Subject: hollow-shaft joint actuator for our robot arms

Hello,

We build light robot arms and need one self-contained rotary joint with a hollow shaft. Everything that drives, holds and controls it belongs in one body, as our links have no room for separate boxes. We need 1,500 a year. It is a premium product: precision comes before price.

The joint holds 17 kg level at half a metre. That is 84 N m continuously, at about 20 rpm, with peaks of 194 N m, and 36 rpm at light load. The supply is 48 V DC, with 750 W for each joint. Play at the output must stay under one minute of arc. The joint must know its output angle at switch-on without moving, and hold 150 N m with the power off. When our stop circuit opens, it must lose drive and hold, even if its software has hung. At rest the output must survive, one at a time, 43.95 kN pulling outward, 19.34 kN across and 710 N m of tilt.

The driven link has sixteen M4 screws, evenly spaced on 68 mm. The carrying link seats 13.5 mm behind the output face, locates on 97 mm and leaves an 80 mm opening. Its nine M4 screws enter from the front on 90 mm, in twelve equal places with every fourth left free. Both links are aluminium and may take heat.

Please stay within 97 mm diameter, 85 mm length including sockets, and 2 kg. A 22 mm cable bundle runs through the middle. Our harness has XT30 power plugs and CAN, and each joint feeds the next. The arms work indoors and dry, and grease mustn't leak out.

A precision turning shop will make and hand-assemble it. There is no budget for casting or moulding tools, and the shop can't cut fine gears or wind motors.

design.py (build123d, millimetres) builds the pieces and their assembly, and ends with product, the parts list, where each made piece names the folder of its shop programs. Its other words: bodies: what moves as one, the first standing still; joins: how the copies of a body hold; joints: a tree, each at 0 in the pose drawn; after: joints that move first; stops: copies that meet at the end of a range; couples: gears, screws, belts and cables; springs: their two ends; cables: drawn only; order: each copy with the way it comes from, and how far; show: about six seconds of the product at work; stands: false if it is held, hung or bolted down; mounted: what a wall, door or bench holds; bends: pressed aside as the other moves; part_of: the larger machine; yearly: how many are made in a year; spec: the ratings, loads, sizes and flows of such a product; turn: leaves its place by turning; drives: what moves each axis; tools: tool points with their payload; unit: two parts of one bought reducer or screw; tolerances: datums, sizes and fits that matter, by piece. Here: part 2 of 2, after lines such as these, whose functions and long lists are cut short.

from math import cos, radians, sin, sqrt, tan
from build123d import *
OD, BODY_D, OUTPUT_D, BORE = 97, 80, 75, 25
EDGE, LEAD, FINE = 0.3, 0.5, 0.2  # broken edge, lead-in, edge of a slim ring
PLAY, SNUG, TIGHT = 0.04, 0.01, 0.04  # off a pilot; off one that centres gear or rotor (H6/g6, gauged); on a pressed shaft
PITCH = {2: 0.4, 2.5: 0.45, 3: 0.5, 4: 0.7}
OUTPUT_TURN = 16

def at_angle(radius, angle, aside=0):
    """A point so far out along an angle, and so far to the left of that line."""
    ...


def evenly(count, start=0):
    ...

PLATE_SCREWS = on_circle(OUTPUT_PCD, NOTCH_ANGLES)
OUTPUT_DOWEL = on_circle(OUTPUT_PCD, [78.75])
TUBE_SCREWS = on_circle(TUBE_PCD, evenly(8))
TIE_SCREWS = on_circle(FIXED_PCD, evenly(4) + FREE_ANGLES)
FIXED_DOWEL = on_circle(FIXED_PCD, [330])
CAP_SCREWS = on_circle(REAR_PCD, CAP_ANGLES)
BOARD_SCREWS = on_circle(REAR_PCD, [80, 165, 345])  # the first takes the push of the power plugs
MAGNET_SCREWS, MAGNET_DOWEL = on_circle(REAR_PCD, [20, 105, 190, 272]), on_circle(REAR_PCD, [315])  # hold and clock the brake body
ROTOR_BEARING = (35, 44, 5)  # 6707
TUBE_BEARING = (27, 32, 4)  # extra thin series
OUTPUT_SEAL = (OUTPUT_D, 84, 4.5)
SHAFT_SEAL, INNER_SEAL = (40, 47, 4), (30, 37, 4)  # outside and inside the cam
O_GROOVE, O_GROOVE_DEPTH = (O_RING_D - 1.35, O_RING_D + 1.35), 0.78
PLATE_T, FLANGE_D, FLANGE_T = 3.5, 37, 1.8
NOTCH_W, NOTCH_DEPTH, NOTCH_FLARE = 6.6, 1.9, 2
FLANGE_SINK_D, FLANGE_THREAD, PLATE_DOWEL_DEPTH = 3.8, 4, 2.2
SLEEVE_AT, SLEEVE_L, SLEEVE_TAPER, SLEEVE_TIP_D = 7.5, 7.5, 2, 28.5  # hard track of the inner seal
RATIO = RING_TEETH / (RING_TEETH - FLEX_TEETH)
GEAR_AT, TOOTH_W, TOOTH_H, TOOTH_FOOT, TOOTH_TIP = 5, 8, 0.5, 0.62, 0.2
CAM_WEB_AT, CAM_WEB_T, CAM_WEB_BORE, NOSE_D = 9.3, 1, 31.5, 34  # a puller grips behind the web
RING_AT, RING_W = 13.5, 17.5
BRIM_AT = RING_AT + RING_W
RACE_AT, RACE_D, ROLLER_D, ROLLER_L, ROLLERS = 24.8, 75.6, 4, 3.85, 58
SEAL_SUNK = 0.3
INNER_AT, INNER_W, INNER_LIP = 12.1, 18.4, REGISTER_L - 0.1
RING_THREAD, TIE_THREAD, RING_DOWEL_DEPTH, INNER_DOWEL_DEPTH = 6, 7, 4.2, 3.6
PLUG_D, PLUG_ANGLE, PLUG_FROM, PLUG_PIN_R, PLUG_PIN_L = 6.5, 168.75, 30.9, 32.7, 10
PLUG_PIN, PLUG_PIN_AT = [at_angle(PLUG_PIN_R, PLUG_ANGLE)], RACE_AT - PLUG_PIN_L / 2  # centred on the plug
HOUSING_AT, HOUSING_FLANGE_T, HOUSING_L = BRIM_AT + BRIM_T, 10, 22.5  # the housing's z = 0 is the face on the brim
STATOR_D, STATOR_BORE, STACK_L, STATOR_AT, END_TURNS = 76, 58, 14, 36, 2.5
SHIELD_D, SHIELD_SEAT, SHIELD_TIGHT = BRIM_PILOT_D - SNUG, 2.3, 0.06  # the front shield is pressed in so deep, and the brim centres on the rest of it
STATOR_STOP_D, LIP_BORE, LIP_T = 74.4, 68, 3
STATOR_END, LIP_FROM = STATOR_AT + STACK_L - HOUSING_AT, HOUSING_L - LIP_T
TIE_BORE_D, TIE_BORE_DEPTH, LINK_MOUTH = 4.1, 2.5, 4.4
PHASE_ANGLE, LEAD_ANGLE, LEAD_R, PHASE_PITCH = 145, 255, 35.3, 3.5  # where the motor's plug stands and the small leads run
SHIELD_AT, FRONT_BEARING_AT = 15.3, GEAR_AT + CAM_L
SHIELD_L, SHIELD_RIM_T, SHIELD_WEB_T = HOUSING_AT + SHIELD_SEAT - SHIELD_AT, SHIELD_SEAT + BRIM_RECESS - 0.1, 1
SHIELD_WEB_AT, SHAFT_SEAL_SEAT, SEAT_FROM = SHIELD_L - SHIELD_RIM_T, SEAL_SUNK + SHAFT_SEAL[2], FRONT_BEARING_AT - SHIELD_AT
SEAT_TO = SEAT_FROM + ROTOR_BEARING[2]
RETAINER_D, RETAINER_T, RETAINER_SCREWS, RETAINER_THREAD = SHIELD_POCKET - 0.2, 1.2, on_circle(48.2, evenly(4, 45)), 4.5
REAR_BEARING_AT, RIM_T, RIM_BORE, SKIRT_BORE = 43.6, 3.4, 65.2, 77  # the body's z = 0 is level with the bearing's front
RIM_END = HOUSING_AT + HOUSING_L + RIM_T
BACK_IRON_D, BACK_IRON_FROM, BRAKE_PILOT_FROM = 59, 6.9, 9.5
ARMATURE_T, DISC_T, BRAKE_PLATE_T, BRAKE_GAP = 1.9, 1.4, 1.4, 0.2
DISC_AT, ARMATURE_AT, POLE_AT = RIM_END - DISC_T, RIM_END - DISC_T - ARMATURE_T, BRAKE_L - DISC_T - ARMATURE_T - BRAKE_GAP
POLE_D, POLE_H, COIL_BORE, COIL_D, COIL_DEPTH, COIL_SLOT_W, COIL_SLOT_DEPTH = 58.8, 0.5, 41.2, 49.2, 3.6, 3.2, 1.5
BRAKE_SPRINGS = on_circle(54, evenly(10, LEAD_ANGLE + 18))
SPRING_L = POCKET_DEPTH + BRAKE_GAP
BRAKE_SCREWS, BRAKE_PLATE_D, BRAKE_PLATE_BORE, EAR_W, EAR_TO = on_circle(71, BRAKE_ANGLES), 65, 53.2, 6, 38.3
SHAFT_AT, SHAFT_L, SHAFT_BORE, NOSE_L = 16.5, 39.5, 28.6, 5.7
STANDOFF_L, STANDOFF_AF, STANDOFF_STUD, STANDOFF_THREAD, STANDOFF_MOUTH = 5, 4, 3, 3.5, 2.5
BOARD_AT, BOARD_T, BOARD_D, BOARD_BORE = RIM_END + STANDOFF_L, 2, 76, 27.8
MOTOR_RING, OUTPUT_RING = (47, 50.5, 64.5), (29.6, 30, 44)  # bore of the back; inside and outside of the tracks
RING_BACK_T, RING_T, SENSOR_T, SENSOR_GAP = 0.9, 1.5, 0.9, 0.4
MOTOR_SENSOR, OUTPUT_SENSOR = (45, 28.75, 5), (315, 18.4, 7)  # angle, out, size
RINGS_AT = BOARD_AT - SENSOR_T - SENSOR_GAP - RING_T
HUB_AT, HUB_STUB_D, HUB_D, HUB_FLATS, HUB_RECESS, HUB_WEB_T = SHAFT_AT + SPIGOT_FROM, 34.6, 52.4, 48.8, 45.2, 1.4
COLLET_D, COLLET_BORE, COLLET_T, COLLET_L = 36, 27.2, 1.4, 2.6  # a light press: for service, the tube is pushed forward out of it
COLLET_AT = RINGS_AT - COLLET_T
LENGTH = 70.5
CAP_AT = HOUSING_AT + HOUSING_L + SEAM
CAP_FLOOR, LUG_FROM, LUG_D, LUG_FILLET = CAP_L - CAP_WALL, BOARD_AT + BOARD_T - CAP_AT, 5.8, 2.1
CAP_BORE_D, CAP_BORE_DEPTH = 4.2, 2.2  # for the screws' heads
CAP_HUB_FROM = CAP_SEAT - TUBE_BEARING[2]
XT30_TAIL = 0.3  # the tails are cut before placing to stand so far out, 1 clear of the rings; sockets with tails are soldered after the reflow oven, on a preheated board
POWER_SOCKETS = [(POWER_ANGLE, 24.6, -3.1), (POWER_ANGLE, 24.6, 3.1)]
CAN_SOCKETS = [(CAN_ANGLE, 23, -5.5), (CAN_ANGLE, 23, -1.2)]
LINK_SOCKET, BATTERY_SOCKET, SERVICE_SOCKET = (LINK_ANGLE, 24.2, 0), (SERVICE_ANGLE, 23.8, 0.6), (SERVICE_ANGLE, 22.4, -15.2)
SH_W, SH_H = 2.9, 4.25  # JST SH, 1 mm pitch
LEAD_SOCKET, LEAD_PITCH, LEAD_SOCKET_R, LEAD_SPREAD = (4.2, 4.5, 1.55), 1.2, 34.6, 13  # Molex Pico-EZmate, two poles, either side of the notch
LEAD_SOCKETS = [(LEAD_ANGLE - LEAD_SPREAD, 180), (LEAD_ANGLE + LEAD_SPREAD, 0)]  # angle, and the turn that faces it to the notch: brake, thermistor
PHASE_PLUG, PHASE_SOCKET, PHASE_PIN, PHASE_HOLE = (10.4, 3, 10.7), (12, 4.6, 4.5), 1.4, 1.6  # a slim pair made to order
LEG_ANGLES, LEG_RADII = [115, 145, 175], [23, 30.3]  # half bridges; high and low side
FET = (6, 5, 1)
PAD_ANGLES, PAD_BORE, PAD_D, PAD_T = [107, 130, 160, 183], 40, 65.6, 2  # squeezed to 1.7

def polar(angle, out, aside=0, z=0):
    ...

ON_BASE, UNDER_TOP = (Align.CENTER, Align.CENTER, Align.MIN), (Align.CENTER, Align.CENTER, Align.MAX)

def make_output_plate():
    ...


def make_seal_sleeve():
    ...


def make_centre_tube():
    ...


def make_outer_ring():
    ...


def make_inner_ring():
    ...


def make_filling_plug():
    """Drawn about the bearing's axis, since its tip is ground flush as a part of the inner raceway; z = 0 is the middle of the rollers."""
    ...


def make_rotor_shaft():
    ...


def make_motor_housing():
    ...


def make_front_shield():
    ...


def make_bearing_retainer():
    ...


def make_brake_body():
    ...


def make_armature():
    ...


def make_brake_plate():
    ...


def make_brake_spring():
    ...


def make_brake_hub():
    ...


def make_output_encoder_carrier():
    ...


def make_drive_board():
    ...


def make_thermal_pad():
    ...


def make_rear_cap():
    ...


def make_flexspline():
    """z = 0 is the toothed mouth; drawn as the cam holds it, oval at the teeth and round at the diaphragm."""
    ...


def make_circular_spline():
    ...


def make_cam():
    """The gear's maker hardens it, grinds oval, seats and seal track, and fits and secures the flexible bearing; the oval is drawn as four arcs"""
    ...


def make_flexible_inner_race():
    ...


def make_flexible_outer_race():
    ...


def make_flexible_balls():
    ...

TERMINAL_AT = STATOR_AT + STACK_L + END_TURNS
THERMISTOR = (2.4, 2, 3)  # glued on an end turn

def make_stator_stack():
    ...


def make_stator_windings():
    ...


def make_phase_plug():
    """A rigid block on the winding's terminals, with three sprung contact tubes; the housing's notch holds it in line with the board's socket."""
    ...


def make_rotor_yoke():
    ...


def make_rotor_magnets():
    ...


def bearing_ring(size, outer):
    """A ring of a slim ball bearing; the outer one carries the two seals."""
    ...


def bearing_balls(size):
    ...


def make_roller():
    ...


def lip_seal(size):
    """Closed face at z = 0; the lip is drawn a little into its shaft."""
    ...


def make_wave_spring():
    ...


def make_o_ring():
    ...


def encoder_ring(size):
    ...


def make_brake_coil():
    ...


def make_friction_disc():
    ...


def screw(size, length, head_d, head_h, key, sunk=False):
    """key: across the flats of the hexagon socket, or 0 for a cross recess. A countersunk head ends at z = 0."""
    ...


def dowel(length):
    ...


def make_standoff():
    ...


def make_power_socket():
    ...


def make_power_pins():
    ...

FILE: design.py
def socket(length, width, height, poles, pitch=1):
    """A shrouded header with a key slot in one wall."""
    with BuildPart() as header:
        Box(length, width, height, align=ON_BASE)
        with Locations((0, 0, 1)):
            Box(length - 1, width - 1, height, align=ON_BASE, mode=Mode.SUBTRACT)
        with Locations((0, width / 2, height / 2)):
            Box(1, 2, height, align=ON_BASE, mode=Mode.SUBTRACT)
        with GridLocations(pitch, 0, poles, 1):
            Box(0.3, 0.5, height - 1, align=ON_BASE)
    return header.part


def make_phase_socket():
    """Its funnel finds the motor's plug as the board comes down."""
    length, width, height = PHASE_SOCKET
    with BuildPart() as header:
        with BuildSketch():
            RectangleRounded(length, width, width / 2 - 0.1)
        extrude(amount=height)
        with BuildSketch(Plane.XY.offset(1)):
            RectangleRounded(PHASE_PLUG[0] + 0.2, PHASE_PLUG[1] + 0.2, 1.5)
        extrude(amount=height, mode=Mode.SUBTRACT)
        chamfer(header.faces().sort_by(Axis.Z)[-1].inner_wires()[0].edges(), LEAD)
        with GridLocations(PHASE_PITCH, 0, 3, 1):
            Cylinder(PHASE_PIN / 2, height - 0.5, align=ON_BASE)
            Cylinder(PHASE_PIN / 2, BOARD_T + XT30_TAIL, align=UNDER_TOP)
    return header.part


def make_lead_socket():
    """A flat tray with a slot for the leads toward -y; a key in one corner takes the plug one way only."""
    length, width, height = LEAD_SOCKET
    with BuildPart() as tray:
        Box(length, width, height, align=ON_BASE)
        with Locations((0, 0, 0.3)):
            Box(length - 1, width - 1, height, align=ON_BASE, mode=Mode.SUBTRACT)
        with Locations((0, -width / 2, 0.5)):
            Box(LEAD_PITCH + 0.8, 2, height, align=ON_BASE, mode=Mode.SUBTRACT)
        with Locations((length / 2 - 0.5, width / 2 - 0.5)):
            Box(1, 1, height, align=ON_BASE)
    return tray.part


def make_lead_plug():
    """Pressed in from above; in the tray's coordinates."""
    length, width, height = LEAD_SOCKET
    with BuildPart() as body:
        with Locations((0, 0, 0.3)):
            Box(length - 1 + TIGHT, width - 1 + TIGHT, height - 0.3, align=ON_BASE)
        with Locations((length / 2 - 0.5, width / 2 - 0.5)):
            Box(1, 1, height, align=ON_BASE, mode=Mode.SUBTRACT)
    return body.part


def chip(length, width, height):
    with BuildPart() as package:
        Box(length, width, height, align=ON_BASE)
    return package.part


# ================================================================ assembly
AXIS = Plane((0, 0, OD / 2), x_dir=(0, 1, 0), z_dir=(1, 0, 0)).location
FLIP = Rot(180, 0, 0)
BOARD_BACK = BOARD_AT + BOARD_T
ROLLER_ANGLES = evenly(ROLLERS, PLUG_ANGLE)[::-1]


def fixed(z, point=(0, 0)):
    return AXIS * Pos(*point, z)


def output(z, point=(0, 0)):
    return AXIS * Rot(0, 0, OUTPUT_TURN) * Pos(*point, z)


def behind_board(angle, out, aside=0):
    return fixed(BOARD_BACK) * polar(angle, out, aside)


def before_board(angle, out):
    return fixed(BOARD_AT) * polar(angle, out) * Rot(0, 0, 90) * FLIP


if __name__ == "__main__":
    roller, o_ring, standoff, spring = make_roller(), make_o_ring(), make_standoff(), make_brake_spring()
    tie_screw, plate_screw = screw(2, 16, 3.8, 2, 1.5), screw(2.5, 16, 5, 1.3, 1.5)
    screw_m2x5, screw_m2x6 = screw(2, 5, 3.8, 2, 1.5), screw(2, 6, 3.8, 2, 1.5)
    brake_screw, tube_screw = screw(2, 4, 4.48, 1.24, 1.3, True), screw(2, 5, 3.7, 0.85, 0, True)
    inner_race, balls, outer_race = bearing_ring(ROTOR_BEARING, False), bearing_balls(ROTOR_BEARING), bearing_ring(ROTOR_BEARING, True)
    power_socket, power_pins, can_socket = make_power_socket(), make_power_pins(), socket(5.5, 3.2, 4.2, 3, 1.25)
    lead_socket, lead_plug, fet = make_lead_socket(), make_lead_plug(), chip(*FET)
    assembly = Compound(children=[
        fixed(HOUSING_AT) * make_motor_housing(),  # Motor housing-1
        fixed(STATOR_AT) * make_stator_stack(),  # Stator stack-1
        fixed(STATOR_AT) * make_stator_windings(),  # Stator windings-1
        fixed(TERMINAL_AT) * polar(PHASE_ANGLE, LEAD_R) * Rot(0, 0, 90) * make_phase_plug(),  # Phase plug-1
        fixed(TERMINAL_AT) * polar(LEAD_ANGLE, LEAD_R + 0.2, 1) * chip(*THERMISTOR),  # Thermistor-1
        fixed(SHIELD_AT) * make_front_shield(),  # Front shield-1
        fixed(SHIELD_AT + SHAFT_SEAL_SEAT) * FLIP * lip_seal(SHAFT_SEAL),  # Shaft seal-1
        fixed(FRONT_BEARING_AT) * inner_race,  # Front bearing inner ring-1
        fixed(FRONT_BEARING_AT) * balls,  # Front bearing balls-1
        fixed(FRONT_BEARING_AT) * outer_race,  # Front bearing outer ring-1
        fixed(SHIELD_AT + SEAT_TO) * make_bearing_retainer(),  # Bearing retainer-1
        *[fixed(SHIELD_AT + SEAT_TO + RETAINER_T, p) * screw_m2x5 for p in RETAINER_SCREWS],  # Retainer screw
        fixed(RING_AT) * make_outer_ring(),  # Outer ring-1
        fixed(GEAR_AT) * make_flexspline(),  # Flexspline-1
        fixed(RING_AT + SEAL_SUNK) * lip_seal(OUTPUT_SEAL),  # Output seal-1
        *[fixed(z) * o_ring for z in (BRIM_AT - O_GROOVE_DEPTH / 2, HOUSING_AT + O_GROOVE_DEPTH / 2)],  # O ring
        *[fixed(HOUSING_AT + HOUSING_FLANGE_T - TIE_BORE_DEPTH, p) * tie_screw for p in TIE_SCREWS],  # Tie screw
        fixed(HOUSING_AT + RING_DOWEL_DEPTH - 0.2, FIXED_DOWEL[0]) * FLIP * dowel(10),  # Ring dowel-1
        output(INNER_AT) * make_inner_ring(),  # Inner ring-1
        *[output(RACE_AT) * polar(a, RACE_D / 2) * Rot(0, 45 if k % 2 else -45, 0) * roller for k, a in enumerate(ROLLER_ANGLES)],  # Roller
        output(RACE_AT) * Rot(0, 0, PLUG_ANGLE) * make_filling_plug(),  # Filling plug-1
        output(PLUG_PIN_AT, PLUG_PIN[0]) * dowel(PLUG_PIN_L),  # Plug pin-1
        output(PLATE_T) * make_circular_spline(),  # Circular spline-1
        output(PLATE_T - PLATE_DOWEL_DEPTH + 0.2, OUTPUT_DOWEL[0]) * dowel(16),  # Output dowel-1
        output(0) * make_output_plate(),  # Output plate-1
        *[output(NOTCH_DEPTH, p) * FLIP * plate_screw for p in PLATE_SCREWS],  # Plate screw
        output(0) * make_centre_tube(),  # Centre tube-1
        *[output(0.05, p) * FLIP * tube_screw for p in TUBE_SCREWS],  # Tube screw
        output(SLEEVE_AT) * make_seal_sleeve(),  # Seal sleeve-1
        fixed(GEAR_AT) * make_cam(),  # Cam-1
        fixed(GEAR_AT) * make_flexible_inner_race(),  # Flexible bearing inner race-1
        fixed(GEAR_AT) * make_flexible_balls(),  # Flexible bearing balls-1
        fixed(GEAR_AT) * make_flexible_outer_race(),  # Flexible bearing outer race-1
        fixed(GEAR_AT + CAM_WEB_AT) * FLIP * lip_seal(INNER_SEAL),  # Inner seal-1
        fixed(SHAFT_AT) * make_rotor_shaft(),  # Rotor shaft-1
        fixed(STATOR_AT) * make_rotor_yoke(),  # Rotor yoke-1
        fixed(STATOR_AT) * make_rotor_magnets(),  # Rotor magnets-1
        fixed(REAR_BEARING_AT) * inner_race,  # Rear bearing inner ring-1
        fixed(REAR_BEARING_AT) * balls,  # Rear bearing balls-1
        fixed(REAR_BEARING_AT) * outer_race,  # Rear bearing outer ring-1
        fixed(REAR_BEARING_AT + ROTOR_BEARING[2]) * make_wave_spring(),  # Wave spring-1
        fixed(REAR_BEARING_AT) * make_brake_body(),  # Brake body-1
        fixed(HOUSING_AT + LIP_FROM, MAGNET_DOWEL[0]) * dowel(6),  # Magnet dowel-1
        *[fixed(RIM_END, p) * screw_m2x6 for p in MAGNET_SCREWS],  # Magnet screw
        fixed(REAR_BEARING_AT + POLE_AT - COIL_DEPTH) * make_brake_coil(),  # Brake coil-1
        *[fixed(ARMATURE_AT - SPRING_L, p) * spring for p in BRAKE_SPRINGS],  # Brake spring
        fixed(ARMATURE_AT) * make_armature(),  # Armature-1
        fixed(HUB_AT) * make_brake_hub(),  # Brake hub-1
        fixed(DISC_AT) * make_friction_disc(),  # Friction disc-1
        fixed(RIM_END) * make_brake_plate(),  # Brake plate-1
        *[fixed(RIM_END + BRAKE_PLATE_T - 0.06, p) * brake_screw for p in BRAKE_SCREWS],  # Brake screw
        fixed(RINGS_AT) * encoder_ring(MOTOR_RING),  # Motor encoder ring-1
        output(COLLET_AT) * make_output_encoder_carrier(),  # Output encoder carrier-1
        output(RINGS_AT) * encoder_ring(OUTPUT_RING),  # Output encoder ring-1
        *[fixed(RIM_END, p) * standoff for p in CAP_SCREWS + BOARD_SCREWS],  # Standoff
        fixed(BOARD_AT) * make_drive_board(),  # Drive board-1
        *[fixed(BOARD_BACK, p) * screw_m2x5 for p in BOARD_SCREWS],  # Board screw
        before_board(*MOTOR_SENSOR[:2]) * chip(MOTOR_SENSOR[2], MOTOR_SENSOR[2], SENSOR_T),  # Rotor sensor-1
        before_board(*OUTPUT_SENSOR[:2]) * chip(OUTPUT_SENSOR[2], OUTPUT_SENSOR[2], SENSOR_T),  # Output sensor-1
        *[behind_board(a, r) * fet for a in LEG_ANGLES for r in LEG_RADII],  # Bridge transistor
        *[behind_board(*p) * power_socket for p in POWER_SOCKETS],  # Power socket
        *[behind_board(*p) * power_pins for p in POWER_SOCKETS],  # Power pins
        *[behind_board(*p) * can_socket for p in CAN_SOCKETS],  # CAN socket
        behind_board(*LINK_SOCKET) * socket(6, SH_W, SH_H, 4),  # Link socket-1
        behind_board(*BATTERY_SOCKET) * socket(4, SH_W, SH_H, 2),  # Battery socket-1
        behind_board(*SERVICE_SOCKET) * socket(5, SH_W, SH_H, 3),  # Service socket-1
        before_board(PHASE_ANGLE, LEAD_R) * make_phase_socket(),  # Phase socket-1
        *[behind_board(a, LEAD_SOCKET_R) * Rot(0, 0, turn) * lead_socket for a, turn in LEAD_SOCKETS],  # Lead socket
        *[behind_board(a, LEAD_SOCKET_R) * Rot(0, 0, turn) * lead_plug for a, turn in LEAD_SOCKETS],  # Lead plug
        fixed(CAP_AT + CAP_FLOOR - PAD_T) * make_thermal_pad(),  # Thermal pad-1
        fixed(CAP_AT + CAP_HUB_FROM) * bearing_ring(TUBE_BEARING, False),  # Tube bearing inner ring-1
        fixed(CAP_AT + CAP_HUB_FROM) * bearing_balls(TUBE_BEARING),  # Tube bearing balls-1
        fixed(CAP_AT + CAP_HUB_FROM) * bearing_ring(TUBE_BEARING, True),  # Tube bearing outer ring-1
        fixed(CAP_AT) * make_rear_cap(),  # Rear cap-1
        *[fixed(LENGTH - CAP_BORE_DEPTH, p) * screw_m2x6 for p in CAP_SCREWS],  # Cap screw
    ])


# ================================================================ product
def place(angle, out, z, aside=0):
    return list((AXIS * polar(angle, out, aside, z)).position)


def way(angle, out=0, aside=0, along=0):
    return [along, *at_angle(out, angle, aside)]


def copies(name, count):
    return [f"{name}-{k + 1}" for k in range(count)]


def one(*names):
    return [f"{name}-1" for name in names]


def bearing(name):
    return one(f"{name} bearing inner ring", f"{name} bearing balls", f"{name} bearing outer ring")


def put(what, side, travel=30):
    return {"put": [what] if isinstance(what, str) else what, "from": side, "travel": travel}


def made(folder, material, finish, **more):
    return {"folder": folder, "material": material, "finish": finish, **more}


def bought(name, material, finish, grams, **more):
    return {"bought": name, "material": material, "finish": finish, "grams": grams, **more}


def thread(size, z0, z1, male=True):
    return {"male": male, "d": size, "pitch": PITCH[size], "from": [0, 0, z0], "to": [0, 0, z1]}


def gauged(size, *seats):
    """Round seats (diameter, z) that are held to a closer size than turning usually gives."""
    return {"features": [{"at": [d / 2, 0, z], "size": size} for d, z in seats]}


def bearing_pieces(name, sold_as, grams):
    return {f"{name} bearing {part}": bought(sold_as, "bearing steel", "ground steel", round(grams * share, 1))
            for part, share in (("inner ring", 0.38), ("balls", 0.1), ("outer ring", 0.52))}


def lead(colour, start, side, step):
    """From its first points up the notches, on one side of their middle, and over the board to its plug; step is its place in the pair."""
    angle, out, top = LEAD_ANGLE + side * LEAD_SPREAD, LEAD_R + 0.2 + step, BOARD_BACK + 0.9
    points = [*start, (place(LEAD_ANGLE, out, RIM_END, side), REAR), (place(LEAD_ANGLE, out, BOARD_AT + 0.3, side), REAR),
              (place(LEAD_ANGLE, out - 0.6, top, side * 3.6), way(LEAD_ANGLE, -0.3, side)),
              (place(angle, LEAD_SOCKET_R + step, top, -side * (LEAD_SOCKET[1] - 1) / 2), way(angle, 0, side))]
    return {"d": 0.6, "finish": f"{colour} plastic", "through": [["housing", at, heading] for at, heading in points]}


FRONT, REAR, CENTRE = [-1, 0, 0], [1, 0, 0], [0, 0, OD / 2]
ALUMINIUM, SILVER = "aluminium 6061-T6", "aluminium"
GEAR_SET = "strain wave reducer, hat component set, pitch circle 60, 200 and 202 teeth, 101 to 1, 84 N m"
MOTOR = "frameless torque motor 76 x 14, bore 48, 48 V, 750 W, 0.143 N m/A, 9.6 A, with plug"
XT30 = "XT30 power socket, upright, 15 A, 30 A peak"
SPRINGS = copies("Brake spring", len(BRAKE_SPRINGS))
PLUG_WAY = way(PLUG_ANGLE + OUTPUT_TURN, -1)
PAIR, COIL_LEADS_AT = (-LEAD_PITCH / 2, LEAD_PITCH / 2), REAR_BEARING_AT + POLE_AT - COIL_SLOT_DEPTH + 0.5

product = {
    "name": "Hollow-shaft robot joint actuator, 97 mm, 101 to 1",
    "yearly": 1500,
    "part_of": "robot arm",
    "stands": False,
    "mounted": one("Motor housing", "Outer ring"),
    "pieces": {
        "Output plate": made("output_plate", ALUMINIUM, SILVER),
        "Centre tube": made("centre_tube", ALUMINIUM, SILVER),
        "Outer ring": made("outer_ring", "bearing steel 100Cr6", "blackened steel"),
        # Toughened for its thin, drilled section; with its raceway at 56 HRC the bearing carries 53 kN along, 21 kN across and 800 N m at rest.
        "Inner ring": made("inner_ring", "alloy steel 42CrMo4", "blackened steel"),
        "Filling plug": made("filling_plug", "bearing steel 100Cr6", "ground steel"),
        "Seal sleeve": made("seal_sleeve", "bearing steel 100Cr6", "ground steel"),
        "Rotor shaft": made("rotor_shaft", "alloy steel 42CrMo4", "bright steel"),
        "Motor housing": made("motor_housing", ALUMINIUM, SILVER),
        "Front shield": made("front_shield", ALUMINIUM, SILVER),
        "Bearing retainer": made("bearing_retainer", "stainless steel 304", "stainless steel"),
        "Brake body": made("brake_body", "mild steel S235", "nickel"),
        "Armature": made("armature", "mild steel S235", "nickel"),
        "Brake plate": made("brake_plate", "mild steel S235", "nickel"),
        "Brake spring": made("brake_spring", "spring steel", "steel"),
        "Brake hub": made("brake_hub", "stainless steel 303", "stainless steel"),  # not magnetic: it keeps the brake's flux from the motor's encoder ring
        "Output encoder carrier": made("output_encoder_carrier", ALUMINIUM, SILVER),
        "Drive board": made("drive_board", "FR4", "#14507d plastic"),
        "Thermal pad": made("thermal_pad", "silicone", "#8fa8c0 plastic"),
        "Rear cap": made("rear_cap", ALUMINIUM, SILVER),
        "Flexspline": bought(GEAR_SET, "alloy steel", "bright steel", 70, flexible=True),
        "Circular spline": bought(GEAR_SET, "alloy steel", "bright steel", 90),
        "Cam": bought(GEAR_SET, "bearing steel", "ground steel", 50),
        "Flexible bearing inner race": bought(GEAR_SET, "bearing steel", "ground steel", 14),
        "Flexible bearing balls": bought(GEAR_SET, "bearing steel", "ground steel", 13),
        "Flexible bearing outer race": bought(GEAR_SET, "bearing steel", "ground steel", 18),
        "Stator stack": bought(MOTOR, "laminated silicon steel", "steel", 120),
        "Stator windings": bought(MOTOR, "copper", "copper", 90),
        "Phase plug": bought(MOTOR, "PA6", "black plastic", 1),
        "Thermistor": bought("NTC thermistor 10 kohm, with two leads", "epoxy", "black plastic", 0.05),
        "Rotor yoke": bought(MOTOR, "steel", "steel", 43),
        "Rotor magnets": bought(MOTOR, "neodymium", "nickel", 33),
        "Roller": bought("bearing roller 4 x 3.85, graded in steps of 0.002", "bearing steel", "ground steel", 0.38),
        **bearing_pieces("Front", "ball bearing 6707-2RS, 35 x 44 x 5", 15),
        **bearing_pieces("Rear", "ball bearing 6707-2RS, 35 x 44 x 5", 15),
        **bearing_pieces("Tube", "extra thin ball bearing 27 x 32 x 4, shielded", 4.4),
        "Wave spring": bought("wave spring washer 41.4 x 44 x 0.35, clings in its bore, free height 2.5, 30 N at 1", "spring steel", "steel", 0.5, flexible=True),
        "Output seal": bought("rotary shaft seal 75 x 84 x 4.5, FKM", "rubber FKM", "#46281f rubber", 8),
        "Shaft seal": bought("rotary shaft seal 40 x 47 x 4, FKM", "rubber FKM", "#46281f rubber", 3),
        "Inner seal": bought("rotary shaft seal 30 x 37 x 4, FKM", "rubber FKM", "#46281f rubber", 2),
        "O ring": {"bought": "ORING 82x1", "material": "rubber NBR", "finish": "black rubber"},
        "Brake coil": bought("brake coil 41.4 x 49 x 3.3, 157 turns, 8 ohm, 24 V for 50 ms to release, 5 V 3 W to hold", "copper", "copper", 10),
        "Friction disc": bought("brake friction disc 64 x 1.4, moulded lining, friction 0.4 or more, ground within 0.01", "friction lining", "#5a4632 plastic", 3.7),
        "Motor encoder ring": bought("nonius encoder ring 47 x 64.5 x 1.5, 64 and 63 pole pairs, rubber magnet on steel", "steel", "dark grey plastic", 13.5),
        "Output encoder ring": bought("nonius encoder ring 29.6 x 44 x 1.5, 32 and 31 pole pairs, rubber magnet on steel", "steel", "dark grey plastic", 7.5),
        "Rotor sensor": bought("magnetic nonius encoder chip iC-MU150, absolute, 18 bit, 5 V", "epoxy", "black plastic", 0.07),
        "Output sensor": bought("magnetic nonius encoder chip iC-MU200, absolute, 18 bit, 5 V", "epoxy", "black plastic", 0.13),
        "Bridge transistor": bought("MOSFET BSC040N10NS5, 100 V, 4 milliohm", "epoxy", "black plastic", 0.1),
        "Power socket": bought(XT30, "PA6", "#f0a020 plastic", 0.4),
        "Power pins": bought(XT30, "brass", "gold", 0.4),
        "CAN socket": bought("header 1.25 mm, 3 poles, upright", "PA6", "#e6e0d2 plastic", 0.1),
        "Link socket": bought("header JST SH, 4 poles, upright", "PA6", "#e6e0d2 plastic", 0.1),
        "Battery socket": bought("header JST SH, 2 poles, upright", "PA6", "black plastic", 0.1),
        "Service socket": bought("header JST SH, 3 poles, upright", "PA6", "black plastic", 0.1),
        "Phase socket": bought("power header 3.5 mm, 3 poles, funnelled, 15 A, 30 A peak", "PA6", "black plastic", 0.6),
        "Lead socket": bought("header Molex Pico-EZmate, 2 poles, 3 A", "PA6", "black plastic", 0.05),
        "Lead plug": bought("plug Molex Pico-EZmate, 2 poles, 3 A", "PA6", "black plastic", 0.05),
        # Every screw goes in with medium threadlocker. Liquid gasket closes the faces between plate, circular spline and inner ring.
        "Tie screw": {"bought": "ISO4762 M2x16", "finish": "blackened steel"},
        "Retainer screw": {"bought": "ISO4762 M2x5", "finish": "blackened steel"},
        "Magnet screw": {"bought": "ISO4762 M2x6", "finish": "blackened steel"},
        "Board screw": {"bought": "ISO4762 M2x5", "finish": "blackened steel"},
        "Brake screw": {"bought": "ISO10642 M2x4", "finish": "blackened steel"},
        "Cap screw": {"bought": "ISO4762 M2x6", "finish": "blackened steel"},
        "Plate screw": bought("low-head socket screw M2.5 x 16", "stainless steel 304", "stainless steel", 0.8, threads=[thread(2.5, 0, -16)]),
        "Tube screw": bought("countersunk cross-head screw M2 x 5, ISO 7046", "stainless steel 304", "stainless steel", 0.15, threads=[thread(2, -0.85, -5)]),
        "Standoff": bought("male-female hexagon standoff M2 x 5 + 3, 4 across flats, brass", "brass", "brass", 0.58,
                           threads=[thread(2, 0, -STANDOFF_STUD), thread(2, STANDOFF_L, STANDOFF_L - STANDOFF_THREAD, False)]),
        "Ring dowel": {"bought": "ISO2338 2x10"},
        "Plug pin": bought("hardened dowel pin 2 m6 x 10, steel, ISO 8734", "hardened steel, 60 HRC", "ground steel", 0.25),
        "Magnet dowel": {"bought": "ISO2338 2x6"},
        "Output dowel": {"bought": "ISO2338 2x16"},
    },
    # The friction disc is keyed to the rotor, and also floats along the hub by the brake's gap
    "bodies": {
        "housing": [],
        "output": one("Output plate", "Seal sleeve", "Centre tube", "Inner ring", "Filling plug", "Plug pin", "Circular spline", "Output dowel",
                      "Tube bearing inner ring", "Output encoder carrier", "Output encoder ring")
        + copies("Roller", ROLLERS) + copies("Plate screw", 4) + copies("Tube screw", 8),
        "rotor": one("Rotor shaft", "Rotor yoke", "Rotor magnets", "Cam", "Flexible bearing inner race", "Flexible bearing balls", "Flexible bearing outer race",
                     "Inner seal", "Front bearing inner ring", "Rear bearing inner ring", "Brake hub", "Friction disc", "Motor encoder ring"),
        "armature": one("Armature"),
    },
    # Ball bearings and dowels have nominal sizes and are tight by their seats' tolerance; plugs hold by contacts and a friction lock
    # "glue" is retaining compound on round seats, potting on coil and thermistor, and the thermal pad's own adhesive face. Shield and sleeve are sealed with it too.
    "joins": [
        *[[*one(a, b), "press"] for a, b in (
            ("Output seal", "Outer ring"), ("Ring dowel", "Motor housing"), ("Magnet dowel", "Motor housing"), ("Output dowel", "Inner ring"), ("Plug pin", "Inner ring"),
            ("Front shield", "Motor housing"), ("Shaft seal", "Front shield"), ("Seal sleeve", "Output plate"), ("Inner seal", "Cam"), ("Cam", "Rotor shaft"),
            ("Rear bearing inner ring", "Rotor shaft"), ("Brake hub", "Rotor shaft"), ("Output encoder carrier", "Centre tube"))],
        *[[a, b, "press"] for a, b in zip(copies("Lead plug", 2), copies("Lead socket", 2))],
        *[[*one(a, b), "glue"] for a, b in (
            ("Stator stack", "Motor housing"), ("Thermistor", "Stator windings"), ("Rotor yoke", "Rotor shaft"), ("Brake coil", "Brake body"), ("Thermal pad", "Rear cap"),
            ("Plug pin", "Inner ring"), ("Motor encoder ring", "Brake hub"), ("Output encoder ring", "Output encoder carrier"), ("Tube bearing outer ring", "Rear cap"))],
        *[[part, "Drive board-1", "solder"] for part in (
            copies("Bridge transistor", 6) + copies("Power pins", 2) + copies("CAN socket", 2) + copies("Lead socket", 2)
            + one("Rotor sensor", "Output sensor", "Link socket", "Battery socket", "Service socket", "Phase socket"))],
    ],
    # The seats that centre rotor and gear, and the light press that holds the output encoder's zero, are fine-turned and gauged.
    "tolerances": {
        "Motor housing": gauged("H6", (SHIELD_D - SHIELD_TIGHT, SHIELD_SEAT / 2), (LIP_BORE, HOUSING_L - LIP_T / 2)),
        "Front shield": gauged("h6", (SHIELD_D, SHIELD_L - SHIELD_RIM_T / 2)),
        "Brake body": gauged("h6", (LIP_BORE - SNUG, BRAKE_PILOT_FROM + LIP_T / 2)),
        "Centre tube": gauged("h6", (COLLET_BORE + TIGHT, COLLET_AT + COLLET_L / 2)),
        "Output encoder carrier": gauged("H6", (COLLET_BORE, COLLET_L / 2)),
    },
    "joints": [
        {"name": "output", "type": "hinge", "on": "housing", "moves": "output", "at": [RACE_AT, 0, OD / 2], "axis": REAR, "after": {"brake release": BRAKE_GAP}},
        {"name": "rotor", "type": "hinge", "on": "housing", "moves": "rotor", "at": [STATOR_AT, 0, OD / 2], "axis": REAR},
        {"name": "brake release", "type": "slide", "on": "housing", "moves": "armature", "at": [ARMATURE_AT, 0, OD / 2], "axis": FRONT, "range": [0, BRAKE_GAP]},
    ],
    "stops": [{"joint": "brake release", "at": 0, "between": one("Armature", "Friction disc")},
              {"joint": "brake release", "at": BRAKE_GAP, "between": one("Armature", "Brake body")}],
    "couples": [{"follows": "rotor", "drive": "output", "ratio": RATIO, "between": one("Flexible bearing outer race", "Circular spline"), "unit": True}],
    "bends": [one("Flexspline", "Flexible bearing outer race"), one("Flexspline", "Circular spline")],
    "springs": [{"copy": name, "from": ["housing", list(fixed(ARMATURE_AT - SPRING_L, p).position)], "to": ["armature", list(fixed(ARMATURE_AT, p).position)]}
                for name, p in zip(SPRINGS, BRAKE_SPRINGS)],
    # 0.143 N m/A x 101 x 0.75 gives 104 N m at the rated 9.6 A, and 206 N m at a peak of 19 A; the windings lose 30 W at 84 N m.
    # The peak speed is for light load on 48 V: the motor then makes 44.5 V between its leads.
    # The brake's coil pulls the armature back against the springs before the output moves.
    "drives": [{"joint": "output", "by": one("Stator stack", "Rotor magnets"), "rated": 84, "peak": 194, "speed": 216, "brake": True}],
    "tools": [{"on": "Output plate-1", "at": CENTRE, "payload_kg": 17}],
    #   12 V, 0.3 A from the board's step-down converter, for the gate driver; 5 V, 0.25 A from a second one, for the encoders;
    #   3.3 V, 0.1 A from its regulator, for the logic. The main fuse and the clamp for braking energy belong to the robot's supply,
    #   on the joint's side of any contactor; the board has a surge diode.
    # Motor: six-transistor bridge on the board, whose socket sits straight on the motor's plug. Its thermistor: processor input, two leads to a plug.
    # Brake: 1 A slow fuse, two switches in series and a freewheel diode on the board, 3 A to release and 0.6 A to hold, two leads to a plug.
    #   One switch is pulsed through a capacitor, so that a halted processor lets the brake fall in; the other follows the stop input.
    # Encoders: both sensors are on the board and need no cable; an outside cell keeps the turn count. Commands: CAN, on two sockets.
    # Stop: the robot's stop button holds 24 to 48 V on a pin of the link socket. When it opens, or the supply passes 56 V, gates shut the
    #   bridge's driver down and cut the brake's coil without the processor, even while a sinking load feeds the board.
    "cables": [
        *[lead("white", [(place(LEAD_ANGLE, LEAD_R + 0.2 + step, TERMINAL_AT + THERMISTOR[2], 1), REAR)], 1, step) for step in PAIR],
        *[lead(colour, [(place(LEAD_ANGLE, out, COIL_LEADS_AT, -0.4 - step), way(LEAD_ANGLE, 1)) for out in (COIL_D / 2 - 0.1, RIM_BORE / 2)], -1, step)
          for colour, step in zip(("red", "black"), PAIR)],
    ],
    "order": [
        {"put": ["Motor housing-1"]},
        put(one("Stator stack", "Stator windings", "Phase plug"), FRONT), put("Thermistor-1", REAR),
        {"group": "shield", "steps": [
            {"put": ["Front shield-1"]}, put(bearing("Front"), REAR), put("Bearing retainer-1", REAR), put(copies("Retainer screw", 4), REAR), put("Shaft seal-1", FRONT)]},
        put("@shield", FRONT), put("Ring dowel-1", FRONT), put("Magnet dowel-1", REAR),
        {"group": "rotor", "steps": [{"put": ["Rotor shaft-1"]}, put(one("Rotor yoke", "Rotor magnets"), REAR), put(bearing("Rear"), REAR)]},
        put("@rotor", REAR, 45),  # on a guide through its bore
        {"group": "magnet", "steps": [{"put": ["Brake body-1"]}, put("Brake coil-1", REAR), put("Wave spring-1", FRONT)]},
        put("@magnet", REAR), put(copies("Magnet screw", 4), REAR),

        put(SPRINGS, REAR), put("Armature-1", REAR),
        put("Brake hub-1", REAR),  # pressed on against a support under the shaft's nose
        put("Friction disc-1", REAR), put("Brake plate-1", REAR), put(copies("Brake screw", 6), REAR), put("Motor encoder ring-1", REAR),
        {"group": "output bearing", "steps": [
            {"put": ["Outer ring-1"]}, put("Inner ring-1", REAR),
            *[{**put(name, PLUG_WAY, 14), "turn": {"at": CENTRE, "axis": REAR, "angle": (PLUG_ANGLE - a + 180) % 360 - 180}}
              for name, a in sorted(zip(copies("Roller", ROLLERS), ROLLER_ANGLES), key=lambda r: -abs((PLUG_ANGLE - r[1] + 180) % 360 - 180))],
            put("Filling plug-1", PLUG_WAY, 12), put("Plug pin-1", REAR), put("Output seal-1", FRONT), put("Output dowel-1", FRONT),
            put("O ring-1", REAR), put("Flexspline-1", REAR, 40)]},
        put("O ring-2", FRONT), put("@output bearing", FRONT, 40),
        put(copies("Tie screw", 7), REAR),
        put("Circular spline-1", FRONT),
        {"group": "wave generator", "steps": [
            {"put": one("Cam", "Flexible bearing inner race", "Flexible bearing balls", "Flexible bearing outer race")}, put("Inner seal-1", FRONT)]},
        put("@wave generator", FRONT),  # greased, and pressed on against a support under the shaft's rear end until it clamps the front bearing
        {"group": "plate", "steps": [{"put": ["Output plate-1"]}, put("Seal sleeve-1", REAR)]},
        put("@plate", FRONT), put(copies("Plate screw", 4), FRONT),
        put("Centre tube-1", FRONT, 80), put(copies("Tube screw", 8), FRONT),
        put("Output encoder carrier-1", REAR), put("Output encoder ring-1", REAR),
        put(copies("Standoff", 7), REAR),
        {"group": "drive", "steps": [
            {"put": ["Drive board-1"]},
            put(copies("Bridge transistor", 6) + copies("CAN socket", 2) + copies("Lead socket", 2) + one("Link socket", "Battery socket", "Service socket"), REAR),
            put(one("Power socket", "Power pins"), REAR), put(["Power socket-2", "Power pins-2"], REAR),
            put(one("Rotor sensor", "Output sensor", "Phase socket"), FRONT)]},
        put("@drive", REAR), put(copies("Board screw", 3), REAR),
        put(copies("Lead plug", 2), REAR),  # their leads are laid into the board's notch from the open side
        {"group": "cap", "steps": [{"put": ["Rear cap-1"]}, put(bearing("Tube"), FRONT), put("Thermal pad-1", FRONT)]},
        put("@cap", REAR), put(copies("Cap screw", 4), REAR),
    ],
    "show": [{"move": {"brake release": BRAKE_GAP}, "seconds": 0.3}, {"move": {"output": 360}, "seconds": 2.5}, {"move": {"output": 180}, "seconds": 1.4},
             {"move": {"output": 0}, "seconds": 1.4}, {"move": {"brake release": 0}, "seconds": 0.3}],
    "spec": {"grams": 1800, "size": [74.9, OD, OD], "volts": 48, "watts": 750,
             "mates": [["Output plate-1", "PCD 68"], ["Outer ring-1", "PCD 90"]],
             "loads": [{"joint": "output", "newton_metres": 194},
                       {"on": "Inner ring-1", "newtons": 43950, "way": FRONT}, {"on": "Inner ring-1", "newtons": 19340, "way": [0, 0, -1]}]},
}
